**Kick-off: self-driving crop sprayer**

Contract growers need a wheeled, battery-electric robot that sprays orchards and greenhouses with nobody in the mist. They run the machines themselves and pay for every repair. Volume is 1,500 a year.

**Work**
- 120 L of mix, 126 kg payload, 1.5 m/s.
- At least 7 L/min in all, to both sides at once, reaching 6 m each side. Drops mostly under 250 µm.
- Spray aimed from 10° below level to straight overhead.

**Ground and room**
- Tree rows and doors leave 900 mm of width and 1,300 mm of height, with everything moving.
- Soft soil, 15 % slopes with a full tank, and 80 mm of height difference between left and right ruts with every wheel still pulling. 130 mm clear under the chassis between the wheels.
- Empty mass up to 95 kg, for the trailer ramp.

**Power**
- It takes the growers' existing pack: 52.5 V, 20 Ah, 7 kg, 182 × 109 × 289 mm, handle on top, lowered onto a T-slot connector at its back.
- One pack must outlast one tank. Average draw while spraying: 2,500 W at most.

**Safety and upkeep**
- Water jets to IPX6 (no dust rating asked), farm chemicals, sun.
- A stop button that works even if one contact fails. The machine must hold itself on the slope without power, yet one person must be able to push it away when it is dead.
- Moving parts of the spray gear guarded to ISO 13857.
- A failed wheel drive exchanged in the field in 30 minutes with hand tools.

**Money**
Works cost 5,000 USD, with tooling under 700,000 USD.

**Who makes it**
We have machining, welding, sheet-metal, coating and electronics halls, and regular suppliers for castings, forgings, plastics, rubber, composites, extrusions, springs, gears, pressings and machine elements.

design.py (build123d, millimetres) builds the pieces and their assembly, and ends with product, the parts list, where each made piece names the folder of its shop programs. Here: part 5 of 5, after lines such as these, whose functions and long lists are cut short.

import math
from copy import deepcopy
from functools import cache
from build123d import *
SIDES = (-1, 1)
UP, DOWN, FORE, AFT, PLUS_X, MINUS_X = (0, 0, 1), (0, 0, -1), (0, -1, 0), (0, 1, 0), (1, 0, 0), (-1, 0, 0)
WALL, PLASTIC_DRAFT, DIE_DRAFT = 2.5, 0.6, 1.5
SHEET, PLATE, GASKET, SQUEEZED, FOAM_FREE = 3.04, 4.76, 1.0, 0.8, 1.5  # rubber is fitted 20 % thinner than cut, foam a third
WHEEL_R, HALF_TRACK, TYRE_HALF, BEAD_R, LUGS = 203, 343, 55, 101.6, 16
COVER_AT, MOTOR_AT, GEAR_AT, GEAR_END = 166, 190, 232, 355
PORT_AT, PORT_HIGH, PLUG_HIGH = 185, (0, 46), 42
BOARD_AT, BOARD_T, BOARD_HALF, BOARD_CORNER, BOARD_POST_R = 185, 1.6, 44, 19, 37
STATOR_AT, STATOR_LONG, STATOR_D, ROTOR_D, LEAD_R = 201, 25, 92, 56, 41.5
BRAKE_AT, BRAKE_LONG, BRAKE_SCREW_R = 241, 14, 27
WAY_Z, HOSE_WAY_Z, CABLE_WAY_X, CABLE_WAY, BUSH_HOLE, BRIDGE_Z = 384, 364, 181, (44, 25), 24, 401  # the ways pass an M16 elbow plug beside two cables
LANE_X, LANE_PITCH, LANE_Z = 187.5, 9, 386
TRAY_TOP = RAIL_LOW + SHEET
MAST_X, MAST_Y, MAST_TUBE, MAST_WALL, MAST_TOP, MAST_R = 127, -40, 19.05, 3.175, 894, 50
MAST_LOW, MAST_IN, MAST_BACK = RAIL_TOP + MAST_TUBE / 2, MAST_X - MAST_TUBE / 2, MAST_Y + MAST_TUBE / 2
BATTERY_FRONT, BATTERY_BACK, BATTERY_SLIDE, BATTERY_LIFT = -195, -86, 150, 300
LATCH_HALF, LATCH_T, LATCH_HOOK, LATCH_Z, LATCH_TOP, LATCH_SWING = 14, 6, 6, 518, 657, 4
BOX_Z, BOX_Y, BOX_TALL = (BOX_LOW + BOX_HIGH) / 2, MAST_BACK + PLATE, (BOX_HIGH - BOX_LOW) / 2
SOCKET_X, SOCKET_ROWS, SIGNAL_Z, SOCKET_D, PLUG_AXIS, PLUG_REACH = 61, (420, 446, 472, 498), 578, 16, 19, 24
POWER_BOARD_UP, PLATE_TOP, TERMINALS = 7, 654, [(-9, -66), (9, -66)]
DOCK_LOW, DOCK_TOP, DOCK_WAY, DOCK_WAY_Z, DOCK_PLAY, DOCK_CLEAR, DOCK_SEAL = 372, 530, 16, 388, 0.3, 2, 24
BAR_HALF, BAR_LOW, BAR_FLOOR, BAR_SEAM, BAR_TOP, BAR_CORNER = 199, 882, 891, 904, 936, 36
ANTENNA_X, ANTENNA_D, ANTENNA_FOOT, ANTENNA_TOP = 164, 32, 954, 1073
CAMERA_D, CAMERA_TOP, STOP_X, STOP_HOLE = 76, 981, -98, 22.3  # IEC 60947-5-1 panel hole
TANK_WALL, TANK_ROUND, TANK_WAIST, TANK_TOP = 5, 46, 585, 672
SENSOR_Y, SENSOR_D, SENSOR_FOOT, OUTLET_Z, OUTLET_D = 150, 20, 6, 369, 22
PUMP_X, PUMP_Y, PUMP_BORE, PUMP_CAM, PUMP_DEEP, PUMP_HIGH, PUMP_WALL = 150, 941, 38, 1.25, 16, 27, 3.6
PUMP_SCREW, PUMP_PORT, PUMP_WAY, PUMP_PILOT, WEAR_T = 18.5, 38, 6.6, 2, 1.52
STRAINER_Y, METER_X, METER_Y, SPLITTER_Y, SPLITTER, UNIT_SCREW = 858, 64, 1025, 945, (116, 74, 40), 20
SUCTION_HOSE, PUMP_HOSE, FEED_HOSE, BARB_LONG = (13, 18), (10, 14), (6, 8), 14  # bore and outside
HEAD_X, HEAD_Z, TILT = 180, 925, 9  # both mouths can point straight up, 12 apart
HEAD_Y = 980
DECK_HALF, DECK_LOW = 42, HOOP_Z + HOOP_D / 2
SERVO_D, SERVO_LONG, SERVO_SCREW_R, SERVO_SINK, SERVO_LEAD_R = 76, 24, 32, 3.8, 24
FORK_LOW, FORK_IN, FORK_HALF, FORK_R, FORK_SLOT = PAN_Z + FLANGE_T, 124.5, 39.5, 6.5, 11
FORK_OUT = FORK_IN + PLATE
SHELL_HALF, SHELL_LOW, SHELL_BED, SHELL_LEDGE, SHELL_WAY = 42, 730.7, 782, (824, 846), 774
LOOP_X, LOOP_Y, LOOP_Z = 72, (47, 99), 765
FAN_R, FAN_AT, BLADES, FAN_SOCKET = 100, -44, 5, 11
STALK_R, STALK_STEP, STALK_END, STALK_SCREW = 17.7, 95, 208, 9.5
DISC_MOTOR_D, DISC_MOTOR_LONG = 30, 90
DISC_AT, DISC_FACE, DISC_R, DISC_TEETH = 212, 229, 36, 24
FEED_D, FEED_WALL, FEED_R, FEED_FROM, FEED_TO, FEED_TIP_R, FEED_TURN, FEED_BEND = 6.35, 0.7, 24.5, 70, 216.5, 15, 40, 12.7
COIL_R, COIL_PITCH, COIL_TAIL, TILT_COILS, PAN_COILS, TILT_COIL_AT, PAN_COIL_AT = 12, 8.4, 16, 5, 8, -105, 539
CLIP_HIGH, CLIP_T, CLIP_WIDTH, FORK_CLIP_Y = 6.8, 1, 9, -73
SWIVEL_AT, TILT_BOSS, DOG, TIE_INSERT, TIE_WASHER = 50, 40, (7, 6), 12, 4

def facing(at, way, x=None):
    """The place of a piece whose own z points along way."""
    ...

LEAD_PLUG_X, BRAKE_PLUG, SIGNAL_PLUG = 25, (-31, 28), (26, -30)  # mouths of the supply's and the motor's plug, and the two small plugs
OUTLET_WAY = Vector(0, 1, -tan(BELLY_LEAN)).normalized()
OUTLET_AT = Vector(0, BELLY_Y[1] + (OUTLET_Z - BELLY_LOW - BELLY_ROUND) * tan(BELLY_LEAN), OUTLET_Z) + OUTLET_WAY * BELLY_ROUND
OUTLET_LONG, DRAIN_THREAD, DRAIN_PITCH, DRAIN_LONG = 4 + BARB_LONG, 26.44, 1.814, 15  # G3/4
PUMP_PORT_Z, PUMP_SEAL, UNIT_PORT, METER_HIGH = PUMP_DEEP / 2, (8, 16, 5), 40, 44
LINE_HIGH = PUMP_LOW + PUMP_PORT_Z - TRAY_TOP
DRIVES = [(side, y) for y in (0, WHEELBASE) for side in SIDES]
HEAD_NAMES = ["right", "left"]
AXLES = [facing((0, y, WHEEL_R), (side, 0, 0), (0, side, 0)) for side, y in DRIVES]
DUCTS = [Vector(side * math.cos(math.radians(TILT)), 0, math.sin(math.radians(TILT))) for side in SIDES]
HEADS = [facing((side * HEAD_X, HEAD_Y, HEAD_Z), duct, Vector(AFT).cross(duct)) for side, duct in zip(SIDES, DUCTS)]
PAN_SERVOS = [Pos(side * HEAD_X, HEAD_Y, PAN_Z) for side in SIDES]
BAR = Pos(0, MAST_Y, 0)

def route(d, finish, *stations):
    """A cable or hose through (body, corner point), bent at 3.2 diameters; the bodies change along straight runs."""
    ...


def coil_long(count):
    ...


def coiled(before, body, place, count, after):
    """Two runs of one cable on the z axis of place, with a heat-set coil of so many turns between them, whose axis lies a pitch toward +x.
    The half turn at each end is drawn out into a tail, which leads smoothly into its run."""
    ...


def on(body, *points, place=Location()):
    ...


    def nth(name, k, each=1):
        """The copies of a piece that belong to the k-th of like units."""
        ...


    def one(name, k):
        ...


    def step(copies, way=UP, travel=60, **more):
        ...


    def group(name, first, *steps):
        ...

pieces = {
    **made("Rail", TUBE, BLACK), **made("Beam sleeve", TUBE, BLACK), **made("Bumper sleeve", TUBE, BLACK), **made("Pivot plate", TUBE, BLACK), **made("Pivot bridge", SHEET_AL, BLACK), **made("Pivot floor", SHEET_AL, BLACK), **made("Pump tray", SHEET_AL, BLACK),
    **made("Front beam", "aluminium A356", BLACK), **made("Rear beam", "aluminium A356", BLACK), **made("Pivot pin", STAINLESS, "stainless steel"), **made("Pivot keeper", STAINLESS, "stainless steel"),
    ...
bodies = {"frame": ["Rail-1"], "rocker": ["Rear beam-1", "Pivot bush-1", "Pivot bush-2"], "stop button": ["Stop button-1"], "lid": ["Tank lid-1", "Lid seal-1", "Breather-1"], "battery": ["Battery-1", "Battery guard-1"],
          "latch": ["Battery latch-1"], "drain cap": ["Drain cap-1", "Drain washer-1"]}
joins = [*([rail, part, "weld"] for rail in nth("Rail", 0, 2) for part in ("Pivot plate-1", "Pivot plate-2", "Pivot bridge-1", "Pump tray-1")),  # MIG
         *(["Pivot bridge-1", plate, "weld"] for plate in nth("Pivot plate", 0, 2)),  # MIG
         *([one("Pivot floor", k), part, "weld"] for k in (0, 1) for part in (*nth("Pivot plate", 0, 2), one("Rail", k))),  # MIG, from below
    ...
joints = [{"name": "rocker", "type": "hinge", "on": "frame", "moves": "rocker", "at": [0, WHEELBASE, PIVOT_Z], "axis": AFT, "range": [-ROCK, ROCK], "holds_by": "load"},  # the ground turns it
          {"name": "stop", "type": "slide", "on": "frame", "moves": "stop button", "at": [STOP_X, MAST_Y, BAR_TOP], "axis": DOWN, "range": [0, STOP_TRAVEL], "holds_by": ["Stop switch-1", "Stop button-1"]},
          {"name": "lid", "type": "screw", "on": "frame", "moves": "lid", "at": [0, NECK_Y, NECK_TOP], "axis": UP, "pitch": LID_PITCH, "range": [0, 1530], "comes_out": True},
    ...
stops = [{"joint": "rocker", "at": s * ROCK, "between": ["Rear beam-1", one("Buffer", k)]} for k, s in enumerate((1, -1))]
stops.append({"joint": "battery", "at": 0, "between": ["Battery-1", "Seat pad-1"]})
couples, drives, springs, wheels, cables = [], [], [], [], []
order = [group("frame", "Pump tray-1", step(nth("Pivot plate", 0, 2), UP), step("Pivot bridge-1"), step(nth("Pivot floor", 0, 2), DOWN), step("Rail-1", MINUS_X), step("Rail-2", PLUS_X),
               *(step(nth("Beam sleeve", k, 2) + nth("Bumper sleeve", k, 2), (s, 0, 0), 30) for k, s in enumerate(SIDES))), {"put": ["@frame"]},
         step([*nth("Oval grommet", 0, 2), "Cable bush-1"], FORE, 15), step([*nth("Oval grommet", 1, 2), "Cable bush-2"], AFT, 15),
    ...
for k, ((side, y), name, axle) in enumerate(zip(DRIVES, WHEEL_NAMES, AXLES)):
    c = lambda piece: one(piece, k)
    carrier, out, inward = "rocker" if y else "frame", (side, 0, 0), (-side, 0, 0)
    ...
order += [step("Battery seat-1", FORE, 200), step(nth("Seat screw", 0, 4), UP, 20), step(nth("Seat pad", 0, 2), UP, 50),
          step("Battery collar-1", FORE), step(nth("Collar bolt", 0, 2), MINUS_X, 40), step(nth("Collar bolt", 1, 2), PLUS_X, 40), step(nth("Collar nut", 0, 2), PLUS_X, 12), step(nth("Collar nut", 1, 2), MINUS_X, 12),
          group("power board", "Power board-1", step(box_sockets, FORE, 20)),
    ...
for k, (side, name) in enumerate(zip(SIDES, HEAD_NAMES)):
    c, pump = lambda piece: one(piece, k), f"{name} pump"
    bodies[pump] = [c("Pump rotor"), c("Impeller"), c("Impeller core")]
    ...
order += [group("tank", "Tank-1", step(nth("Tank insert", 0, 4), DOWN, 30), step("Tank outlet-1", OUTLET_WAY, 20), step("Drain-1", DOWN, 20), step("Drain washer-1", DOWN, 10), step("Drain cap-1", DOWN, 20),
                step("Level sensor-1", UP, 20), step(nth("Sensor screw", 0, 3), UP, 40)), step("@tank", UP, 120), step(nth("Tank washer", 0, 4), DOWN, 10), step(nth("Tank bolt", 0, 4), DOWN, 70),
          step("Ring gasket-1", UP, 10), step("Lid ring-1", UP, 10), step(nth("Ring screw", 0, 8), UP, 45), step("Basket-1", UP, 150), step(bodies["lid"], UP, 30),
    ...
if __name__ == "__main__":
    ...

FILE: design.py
    for k, (side, name, duct) in enumerate(zip(SIDES, HEAD_NAMES, DUCTS)):
        c = lambda piece: one(piece, k)
        fork, head, fan, disc, pan, tilt = (f"{name} {word}" for word in ("fork", "head", "fan", "disc", "pan", "tilt"))
        pan_servo, tilt_servo = ([one("Servo case", i), one("Servo output", i)] for i in (k, k + 2))
        shells, pivot, head_clip = nth("Fork shell", k, 2), HEADS[k].position, one("Cable clip", k + 2)
        bodies[fork] = [pan_servo[1], tilt_servo[0], c("Fork"), c("Trunnion"), c("Trunnion bush"), c("Tilt bearing inner"), c("Cable clip"), c("Clip screw"), *shells, *nth("Servo screw", k + 2, 4), *(n for piece in ("Fork screw", "Trunnion screw", "Shell screw", "Shell post", "Post screw") for n in nth(piece, k, 4))]
        bodies[head] = [*map(c, ("Barrel", "Intake", "Cone", "Fan motor", "Stalk", "Feed tube", "Feed swivel", "Disc motor", "Motor potting", "Tilt bearing outer", "Tilt insert", "Tilt washer", "Tilt bolt")), tilt_servo[1], head_clip, *nth("Disc motor screw", k, 2),
                        *(n for piece in ("Intake screw", "Cone screw", "Fan motor screw", "Stalk screw", "Drive pin") for n in nth(piece, k, 4))]
        bodies[fan] = [c("Fan rotor"), c("Fan"), *nth("Fan screw", k, 3)]
        bodies[disc] = [c("Disc rotor"), c("Disc"), c("Feed cup"), c("Disc nut")]
        joins += [[c("Tilt bearing outer"), c("Barrel"), "glue"], [c("Tilt bearing inner"), c("Trunnion"), "press"], [c("Feed tube"), c("Stalk"), "glue"], [tilt_servo[1], c("Barrel"), "press"],
                  [c("Tilt insert"), c("Barrel"), "press"], [c("Feed swivel"), c("Feed tube"), "press"], [c("Motor potting"), c("Stalk"), "glue"], [c("Motor potting"), c("Disc motor"), "glue"],
                  [c("Feed cup"), c("Disc"), "weld"],  # ultrasonic
                  [one("Cable bush", k + 2), c("Head deck"), "press"], [c("Trunnion bush"), c("Trunnion"), "press"], *([post, c("Fork"), "press"] for post in nth("Shell post", k, 4))]
        # Each head has its whole range while the other stands as drawn; the controller keeps the two apart when both move.
        joints += [{"name": pan, "type": "hinge", "on": "frame", "moves": fork, "at": PAN_SERVOS[k].position, "axis": UP, "range": [-145, 145]},
                   {"name": tilt, "type": "hinge", "on": fork, "moves": head, "at": pivot, "axis": (0, -side, 0), "range": [-12 - TILT, 188 - TILT]},
                   {"name": fan, "type": "hinge", "on": head, "moves": fan, "at": pivot + duct * FAN_AT, "axis": -duct},  # anticlockwise, seen from the intake, its blades blow out of the cone
                   {"name": disc, "type": "hinge", "on": head, "moves": disc, "at": pivot + duct * DISC_AT, "axis": duct}]
        drives += [*({"joint": joint, "by": by, "rated": 5, "peak": 12, "speed": speed} for joint, by, speed in ((pan, pan_servo, 180), (tilt, tilt_servo, 360))),
                   {"joint": fan, "by": [c("Fan motor"), c("Fan rotor")], "rated": 0.41, "peak": 0.9, "speed": 42000}, {"joint": disc, "by": [c("Disc motor"), c("Disc rotor")], "rated": 0.18, "peak": 0.35, "speed": 96000}]
        order += [group(disc, c("Disc"), step(c("Feed cup"), -duct, 20)),
                  group(f"{name} atomiser", c("Stalk"), step([c("Disc motor"), c("Disc rotor")], -duct, 190), step(nth("Disc motor screw", k, 2), duct, 15), {"put": [c("Motor potting")], "in_place": "poured"},
                        step(c("Feed tube"), duct, 160), step(f"@{disc}", duct, 20), step(c("Disc nut"), duct, 20), step(c("Feed swivel"), -duct, 40)),
                  group(tilt, tilt_servo, step(nth("Drive pin", k, 4), FORE, 15)),
                  group(head, c("Barrel"), step(c("Tilt insert"), AFT, 20), step([c("Tilt bearing inner"), c("Tilt bearing outer")], FORE, 15), step([c("Fan motor"), c("Fan rotor")], -duct), step(head_clip, duct, 80), step(nth("Fan motor screw", k, 4), duct, 80),
                        step(c("Fan"), -duct), step(nth("Fan screw", k, 3), -duct, 20), step(c("Intake"), -duct), step(nth("Intake screw", k, 4), -duct, 25),
                        step(f"@{name} atomiser", duct), step(nth("Stalk screw", k, 4), duct, 25)),
                  step(pan_servo, UP, 30), step(nth("Servo screw", k, 4), UP, 40), group(fork, c("Fork"), step(nth("Shell post", k, 4), UP, 40)), step(f"@{fork}", UP, 40), step(nth("Fork screw", k, 4), UP, 20),
                  step(c("Cable clip"), UP, 20), step(c("Clip screw"), UP, 20),
                  step(f"@{head}", UP, 200), step(c("Trunnion"), FORE, 30), step(c("Trunnion bush"), FORE, 25), step(nth("Trunnion screw", k, 4), FORE, 20), step(f"@{tilt}", AFT, 30), step(nth("Servo screw", k + 2, 4), AFT, 40),
                  step(c("Tilt washer"), AFT, 10), step(c("Tilt bolt"), AFT, 50),
                  *({"put": [shell], "path": [[s * (260 if s == side else 110), 0, 0], [0, 0, 400]]} for shell, s in zip(shells, SIDES)),
                  *(step(nth("Shell screw", 2 * k + i, 2), (s, 0, 0), 75) for i, s in enumerate(SIDES)), step(nth("Post screw", k, 4), DOWN, 15),
                  step(c("Cone"), duct, 200), step(nth("Cone screw", k, 4), duct, 25)]
    for k, (side, y) in enumerate(DRIVES):
        order += [step([one("Rim", k), one("Tyre", k)], (side, 0, 0), 120), step(nth("Wheel washer", k, 4), (side, 0, 0), 30), step(nth("Wheel bolt", k, 4), (side, 0, 0), 30)]
    order.append({"put": bodies["battery"], "path": [[0, 0, BATTERY_LIFT], [0, -200, 0]], "aside": {"Battery latch-1": [0, LATCH_HOOK + 1, 0]}})

    # Supply rails
    #   Pack, 52.5 V (58.8 V full), 120 A, behind its own fuse: dock, two leads of 10 mm2, M5 terminals of the power board.
    #   Seven branches, 52.5 V, each behind an electronic switch that starts softly and trips at 25 A; each goes by a 30 A plug
    #     and an 8 mm cable (2 x 2.5 mm2 and signal cores). A branch that has tripped is reset with the stop button.
    #     Four go to the drives. Each driver board feeds its motor (6 A, 16 A peak; 14 A from the pack), and reads the magnet on the rotor shaft.
    #     Two go through the splitter, pan servo and trunnion to a fan motor and a disc motor (12 A, 24 A peak).
    #     One feeds the splitter's converter (17 A at most).
    #   24 V, 35 A, from that converter: pumps (7 A peak each), pan and tilt servos (4 A peak each), flow meters; each has its own driver and fuse.
    #   24 V, 1 A, from the power board: the gate drivers of its switches for the four drives and the run line, computer and camera by the mast harness, level sensor by its own lead.
    #   CAN runs in every cable.
    #   Stop: both NC contacts of the button are wired through the mast harness. One enables the switches. The other carries the run line, 52.5 V, 1 A,
    #     from an eighth switch that trips at 2 A into the drive cables: it alone feeds the brake coils (0.16 A each) and the drivers' logic and gates,
    #     and on the power board the gate drivers of the three switches for heads and converter. So either contact stops
    #     the wheels and cuts off the spray gear, and a turning motor can't keep a brake lifted. Braking current returns to the pack through the switches' body diodes, on or off.
    #     The drivers' converters wait for 36 V, so that all four start on 0.8 A.
    # Liquid: outlet, hose 13, strainer, hose 10, pump, hose 10, flow meter, hose 6, pan servo's bore, loop, trunnion, feed tube, feed cup, disc.
    #   The feed hose swivels at both ends, and slides in its loop beside the pedestal. Each head's cable has a heat-set coil on the pan axis, under the deck,
    #   and one on the tilt axis, round the hose. It is clipped to the fork between them and before the motor's socket, so that each coil takes its own axis: its turns
    #   open and close by 6 %.
    # Each line is a cable with all its cores. Hose clips, and the ties that hold the long runs to the rails, are left off
    # Every plug of the power box is on its front, and is reached with the battery out; the box holds nothing that is serviced.
    CORD, HOSE, POWER_D = "black rubber", "#20262c rubber hose", 8
    here = lambda body, *points, place=Location(): on(body, *((side * x, y, z) for x, y, z in points), place=place)
    plug_y, corner_x, harness_x, computer_z = MAST_BACK - PLUG_AXIS, MAST_IN - 6.5, 9.5 - MAST_IN, BAR_FLOOR - SQUEEZED
    outlet, strainer_z, line_z, splitter_top = OUTLET_AT + OUTLET_WAY * OUTLET_LONG, TRAY_TOP + 18, TRAY_TOP + LINE_HIGH, TRAY_TOP + SPLITTER[2]

    def branch(row, y):
        """From a plug of the power box, round the plate's edge and aft to y."""
        return here("frame", (SOCKET_X + PLUG_REACH, plug_y, SOCKET_ROWS[row]), (corner_x, plug_y, SOCKET_ROWS[row]), (corner_x, y, SOCKET_ROWS[row]))

    def to_splitter(row, lane, y, x):
        return route(POWER_D, CORD, *branch(row, -5), *here("frame", (lane, y, LANE_Z), (lane, 813 - y, LANE_Z), (x, 908 - y, 392), (x, SPLITTER_Y - SPLITTER[1] / 2 + 1.4, 392)))

    side = -1
    cables += [to_splitter(3, LANE_X - LANE_PITCH, 84, 33),
               *(route(6.5, CORD, *on("frame", (0.38 * x, MAST_BACK + 8, DOCK_WAY_Z), (0.38 * x, 16, DOCK_WAY_Z), (x, BOX_Y + 14, BOX_Z + y))) for x, y in TERMINALS),
               route(8, CORD, *on("frame", (-SOCKET_X, plug_y, SIGNAL_Z + PLUG_REACH), (-SOCKET_X, plug_y, 618), (harness_x, -42, 672), (harness_x, MAST_Y + 14, 740), (harness_x, MAST_Y + 14, computer_z - 19), (-76, MAST_Y + 14, computer_z - 19))),
               route(4, CORD, *on("frame", (SOCKET_X, plug_y, SIGNAL_Z + PLUG_REACH), (SOCKET_X, plug_y, 620), (25, plug_y, 664), (0, 20, 682), (0, 90, TANK_TOP + 14), (0, SENSOR_Y - 24, TANK_TOP + 14))),
               route(3, CORD, *on("frame", (0, 0, BAR_TOP), (0, 0, computer_z), place=BAR)),
               route(4, CORD, *on("frame", (STOP_X + 10, 0, 913), (-40, -7, 913), (0, -7, 913), (0, -7, computer_z), place=BAR)),
               route(SUCTION_HOSE[1], HOSE, *on("frame", tuple(outlet), tuple(outlet + OUTLET_WAY * 18), (0, 585, HOSE_WAY_Z), (0, 720, HOSE_WAY_Z), (0, 765, strainer_z), (0, STRAINER_Y - UNIT_PORT, strainer_z)))]
    for (side, y), axle in zip(DRIVES, AXLES):
        carrier, x, z, lane = "rocker" if y else "frame", COVER_AT - PLUG_AXIS, WHEEL_R + PLUG_HIGH, LANE_X + LANE_PITCH
        if y:
            run = [*branch(1, -5), *here("frame", (lane, 60, LANE_Z), (lane, y + 105, LANE_Z), (175, y + 105, 325), (110, y + 135, 290)), *here(carrier, (x, y + 75, z))]
        else:
            run = [*branch(0, 5), *here("frame", (x, 62, 375), (x, 62, z))]
        board = axle * Pos(0, 0, BOARD_AT - BOARD_T) * Rot(0, 180, 0)
        inside = lambda d, *points: route(d, CORD, *on(carrier, *points, place=board))
        stator, brake = BOARD_AT - BOARD_T - STATOR_AT, BOARD_AT - BOARD_T - BRAKE_AT
        cables += [route(POWER_D, CORD, *run, *here(carrier, (x, y + PLUG_REACH, z))),
                   inside(4, (-4, PLUG_HIGH - 5.1, 7.5), (-8, 0, 4), (-LEAD_PLUG_X, 0, 3)),  # supply
                   inside(2, (6.5, PLUG_HIGH - 1, 7.5), (SIGNAL_PLUG[0], SIGNAL_PLUG[1], 6)),  # CAN and run line
                   inside(4, (3.5, LEAD_R - 4, stator), (3.5, LEAD_R - 4, 7.4), (6, 0, 4), (LEAD_PLUG_X, 0, 3)),  # motor
                   inside(2, (0, 31, brake - 10), (0, LEAD_R - 3, brake - 3), (0, LEAD_R - 3, stator), (-3, 35.5, -5), (-3, 35.5, 3.5), (-18, 28, 6), (*BRAKE_PLUG, 6))]

    for side, name, head_place in zip(SIDES, HEAD_NAMES, HEADS):
        fork, head, at = f"{name} fork", f"{name} head", Pos(side * HEAD_X, HEAD_Y, 0)
        arm, apart = FORK_OUT + 22, 4.2  # hose and cable lie side by side in the bores
        rise = lambda x0, y0, z, x, y: here("frame", (x0, y0, splitter_top), (x0, y0, z), (HEAD_X + x, HEAD_Y + y, z + 150), (HEAD_X + x, HEAD_Y + y, 716))
        clip_z, feed_x = FORK_LOW + PLATE + CLIP_HIGH, -side * FEED_R
        to_coil = route(POWER_D, CORD, *here("frame", (45, SPLITTER_Y + 4, splitter_top), (45, SPLITTER_Y + 4, 445), (HEAD_X + apart, HEAD_Y + apart, 520), (HEAD_X + apart, HEAD_Y + apart, PAN_COIL_AT)))
        through_fork = route(POWER_D, CORD, *here("frame", (apart, apart, PAN_COIL_AT + coil_long(PAN_COILS)), (apart, apart, 716), place=at),
                             *here(fork, (apart, apart, SHELL_WAY), (apart, -38, SHELL_WAY), (0, FORK_CLIP_Y + 13, clip_z), (0, FORK_CLIP_Y - 13, clip_z), (apart, -108, SHELL_WAY),
                                   (apart, 2 - arm, SHELL_WAY), (-apart, -arm, 825), (-apart, -arm, HEAD_Z), place=at), *on(head, (0, TILT_COIL_AT, -apart), place=head_place))
        to_socket = route(POWER_D, CORD, *on(head, (0, TILT_COIL_AT + coil_long(TILT_COILS), -apart), (0, -FAN_SOCKET / 2, -apart), place=head_place))
        cables += [to_splitter(2, LANE_X, 72, 46),
                   route(3, CORD, *here("frame", (ANTENNA_X, 0, ANTENNA_FOOT - 11), (ANTENNA_X, 0, 919), (130, 19, 919), (50, 19, 919), (7, 4, 919), (7, 4, computer_z), place=BAR)),
                   route(PUMP_HOSE[1], HOSE, *here("frame", (UNIT_PORT, STRAINER_Y, line_z), (PUMP_X, STRAINER_Y, line_z), (PUMP_X, PUMP_Y - PUMP_PORT, line_z))),
                   route(PUMP_HOSE[1], HOSE, *here("frame", (PUMP_X, PUMP_Y + PUMP_PORT, line_z), (PUMP_X, METER_Y, line_z), (METER_X + UNIT_PORT, METER_Y, line_z))),
                   route(5, CORD, *here("frame", (45, SPLITTER_Y - 24, splitter_top), (45, SPLITTER_Y - 24, 430), (90, PUMP_Y, 430), (PUMP_X - 21, PUMP_Y, 430))),
                   route(3, CORD, *here("frame", (46, SPLITTER_Y + SPLITTER[1] / 2 - 1, 385), (46, METER_Y - 14, 385))),
                   route(4, CORD, *rise(30, SPLITTER_Y - 12, 490, -SERVO_LEAD_R, 0)[:-1], *here("frame", (HEAD_X - SERVO_LEAD_R, HEAD_Y, DECK_LOW + PLATE))),
                   route(4, CORD, *rise(30, SPLITTER_Y + 22, 500, 0, 8.6), *here(fork, (0, 8.6, SHELL_WAY + 3), (0, arm - 3, SHELL_WAY + 3), (0, arm - 3, HEAD_Z - SERVO_D / 2), place=at)),
                   coiled(coiled(to_coil, "frame", at * facing((side * apart, apart, PAN_COIL_AT), UP, (side, 0, 0)), PAN_COILS, through_fork), head, head_place * facing((0, TILT_COIL_AT, -apart), AFT, UP), TILT_COILS, to_socket),
                   route(5, CORD, *on(head, (0, FAN_SOCKET / 2, -4), (0, 26, -4), (0, 8, 70), (0, 0, STALK_END - WALL - DISC_MOTOR_LONG), place=head_place)),
                   route(FEED_HOSE[1], HOSE, *here("frame", (METER_X, METER_Y, TRAY_TOP + METER_HIGH), (METER_X, METER_Y, 510), (HEAD_X - apart, HEAD_Y + apart, 680), (HEAD_X - apart, HEAD_Y + apart, 716)),
                         *here(fork, (-apart, apart, SHELL_WAY), (-apart, -LOOP_Y[0], SHELL_WAY), *((-LOOP_X, -y, LOOP_Z) for y in LOOP_Y), (-apart, -LOOP_Y[1], SHELL_WAY),
                               (-apart, -arm - 11, SHELL_WAY), (apart, -arm - 9, 825), (apart, -arm, 860), (apart, -arm, HEAD_Z), place=at),
                         *on(head, (0, -100, apart), (0, -26, apart), (feed_x, 0, 36), (feed_x, 0, SWIVEL_AT), place=head_place))]

    product = {
        "name": "XAG R100 spraying rover", "yearly": 1500,
        "pieces": pieces, "bodies": bodies, "joins": joins, "joints": joints, "stops": stops, "couples": couples, "springs": springs, "drives": drives,
        "rolls": {"along": FORE, "wheels": wheels},
        "tools": [{"on": "Tank-1", "at": [0, 420, 540], "payload_kg": 126}, *({"on": one("Stalk", k), "at": HEADS[k].position + DUCTS[k] * DISC_FACE, "payload_kg": 0} for k in (0, 1))],
        "carries": [{"on": ["Tank-1"], "newtons": 1240}],
        "cables": cables, "order": order,
        "show": [{"move": {"roll": 400, **{f"{name} {word}": turn for name in HEAD_NAMES for word, turn in (("fan", 1440), ("disc", 2160), ("pump", 720))}}, "seconds": 1.5, "steady": True},
                 {"move": {"roll": 800, "right tilt": 45, "left tilt": 45, **{f"{name} {word}": turn for name in HEAD_NAMES for word, turn in (("fan", 2880), ("disc", 4320), ("pump", 1440))}}, "seconds": 1.5},
                 {"move": {"roll": 1200, "right tilt": -5, "left tilt": -5, "right pan": -25, "left pan": -25, **{f"{name} {word}": turn for name in HEAD_NAMES for word, turn in (("fan", 4320), ("disc", 6480), ("pump", 2160))}}, "seconds": 1.5},
                 {"move": {"roll": 1600, "right tilt": 0, "left tilt": 0, "right pan": 0, "left pan": 0, **{f"{name} {word}": turn for name in HEAD_NAMES for word, turn in (("fan", 5760), ("disc", 8640), ("pump", 2880))}}, "seconds": 1.5}],
        "spec": {"grams": 80000, "size": [824, None, None], "volts": 52.5, "watts": 2500, "ip": 66},  # the rating is IPX6, with no figure for dust
    }
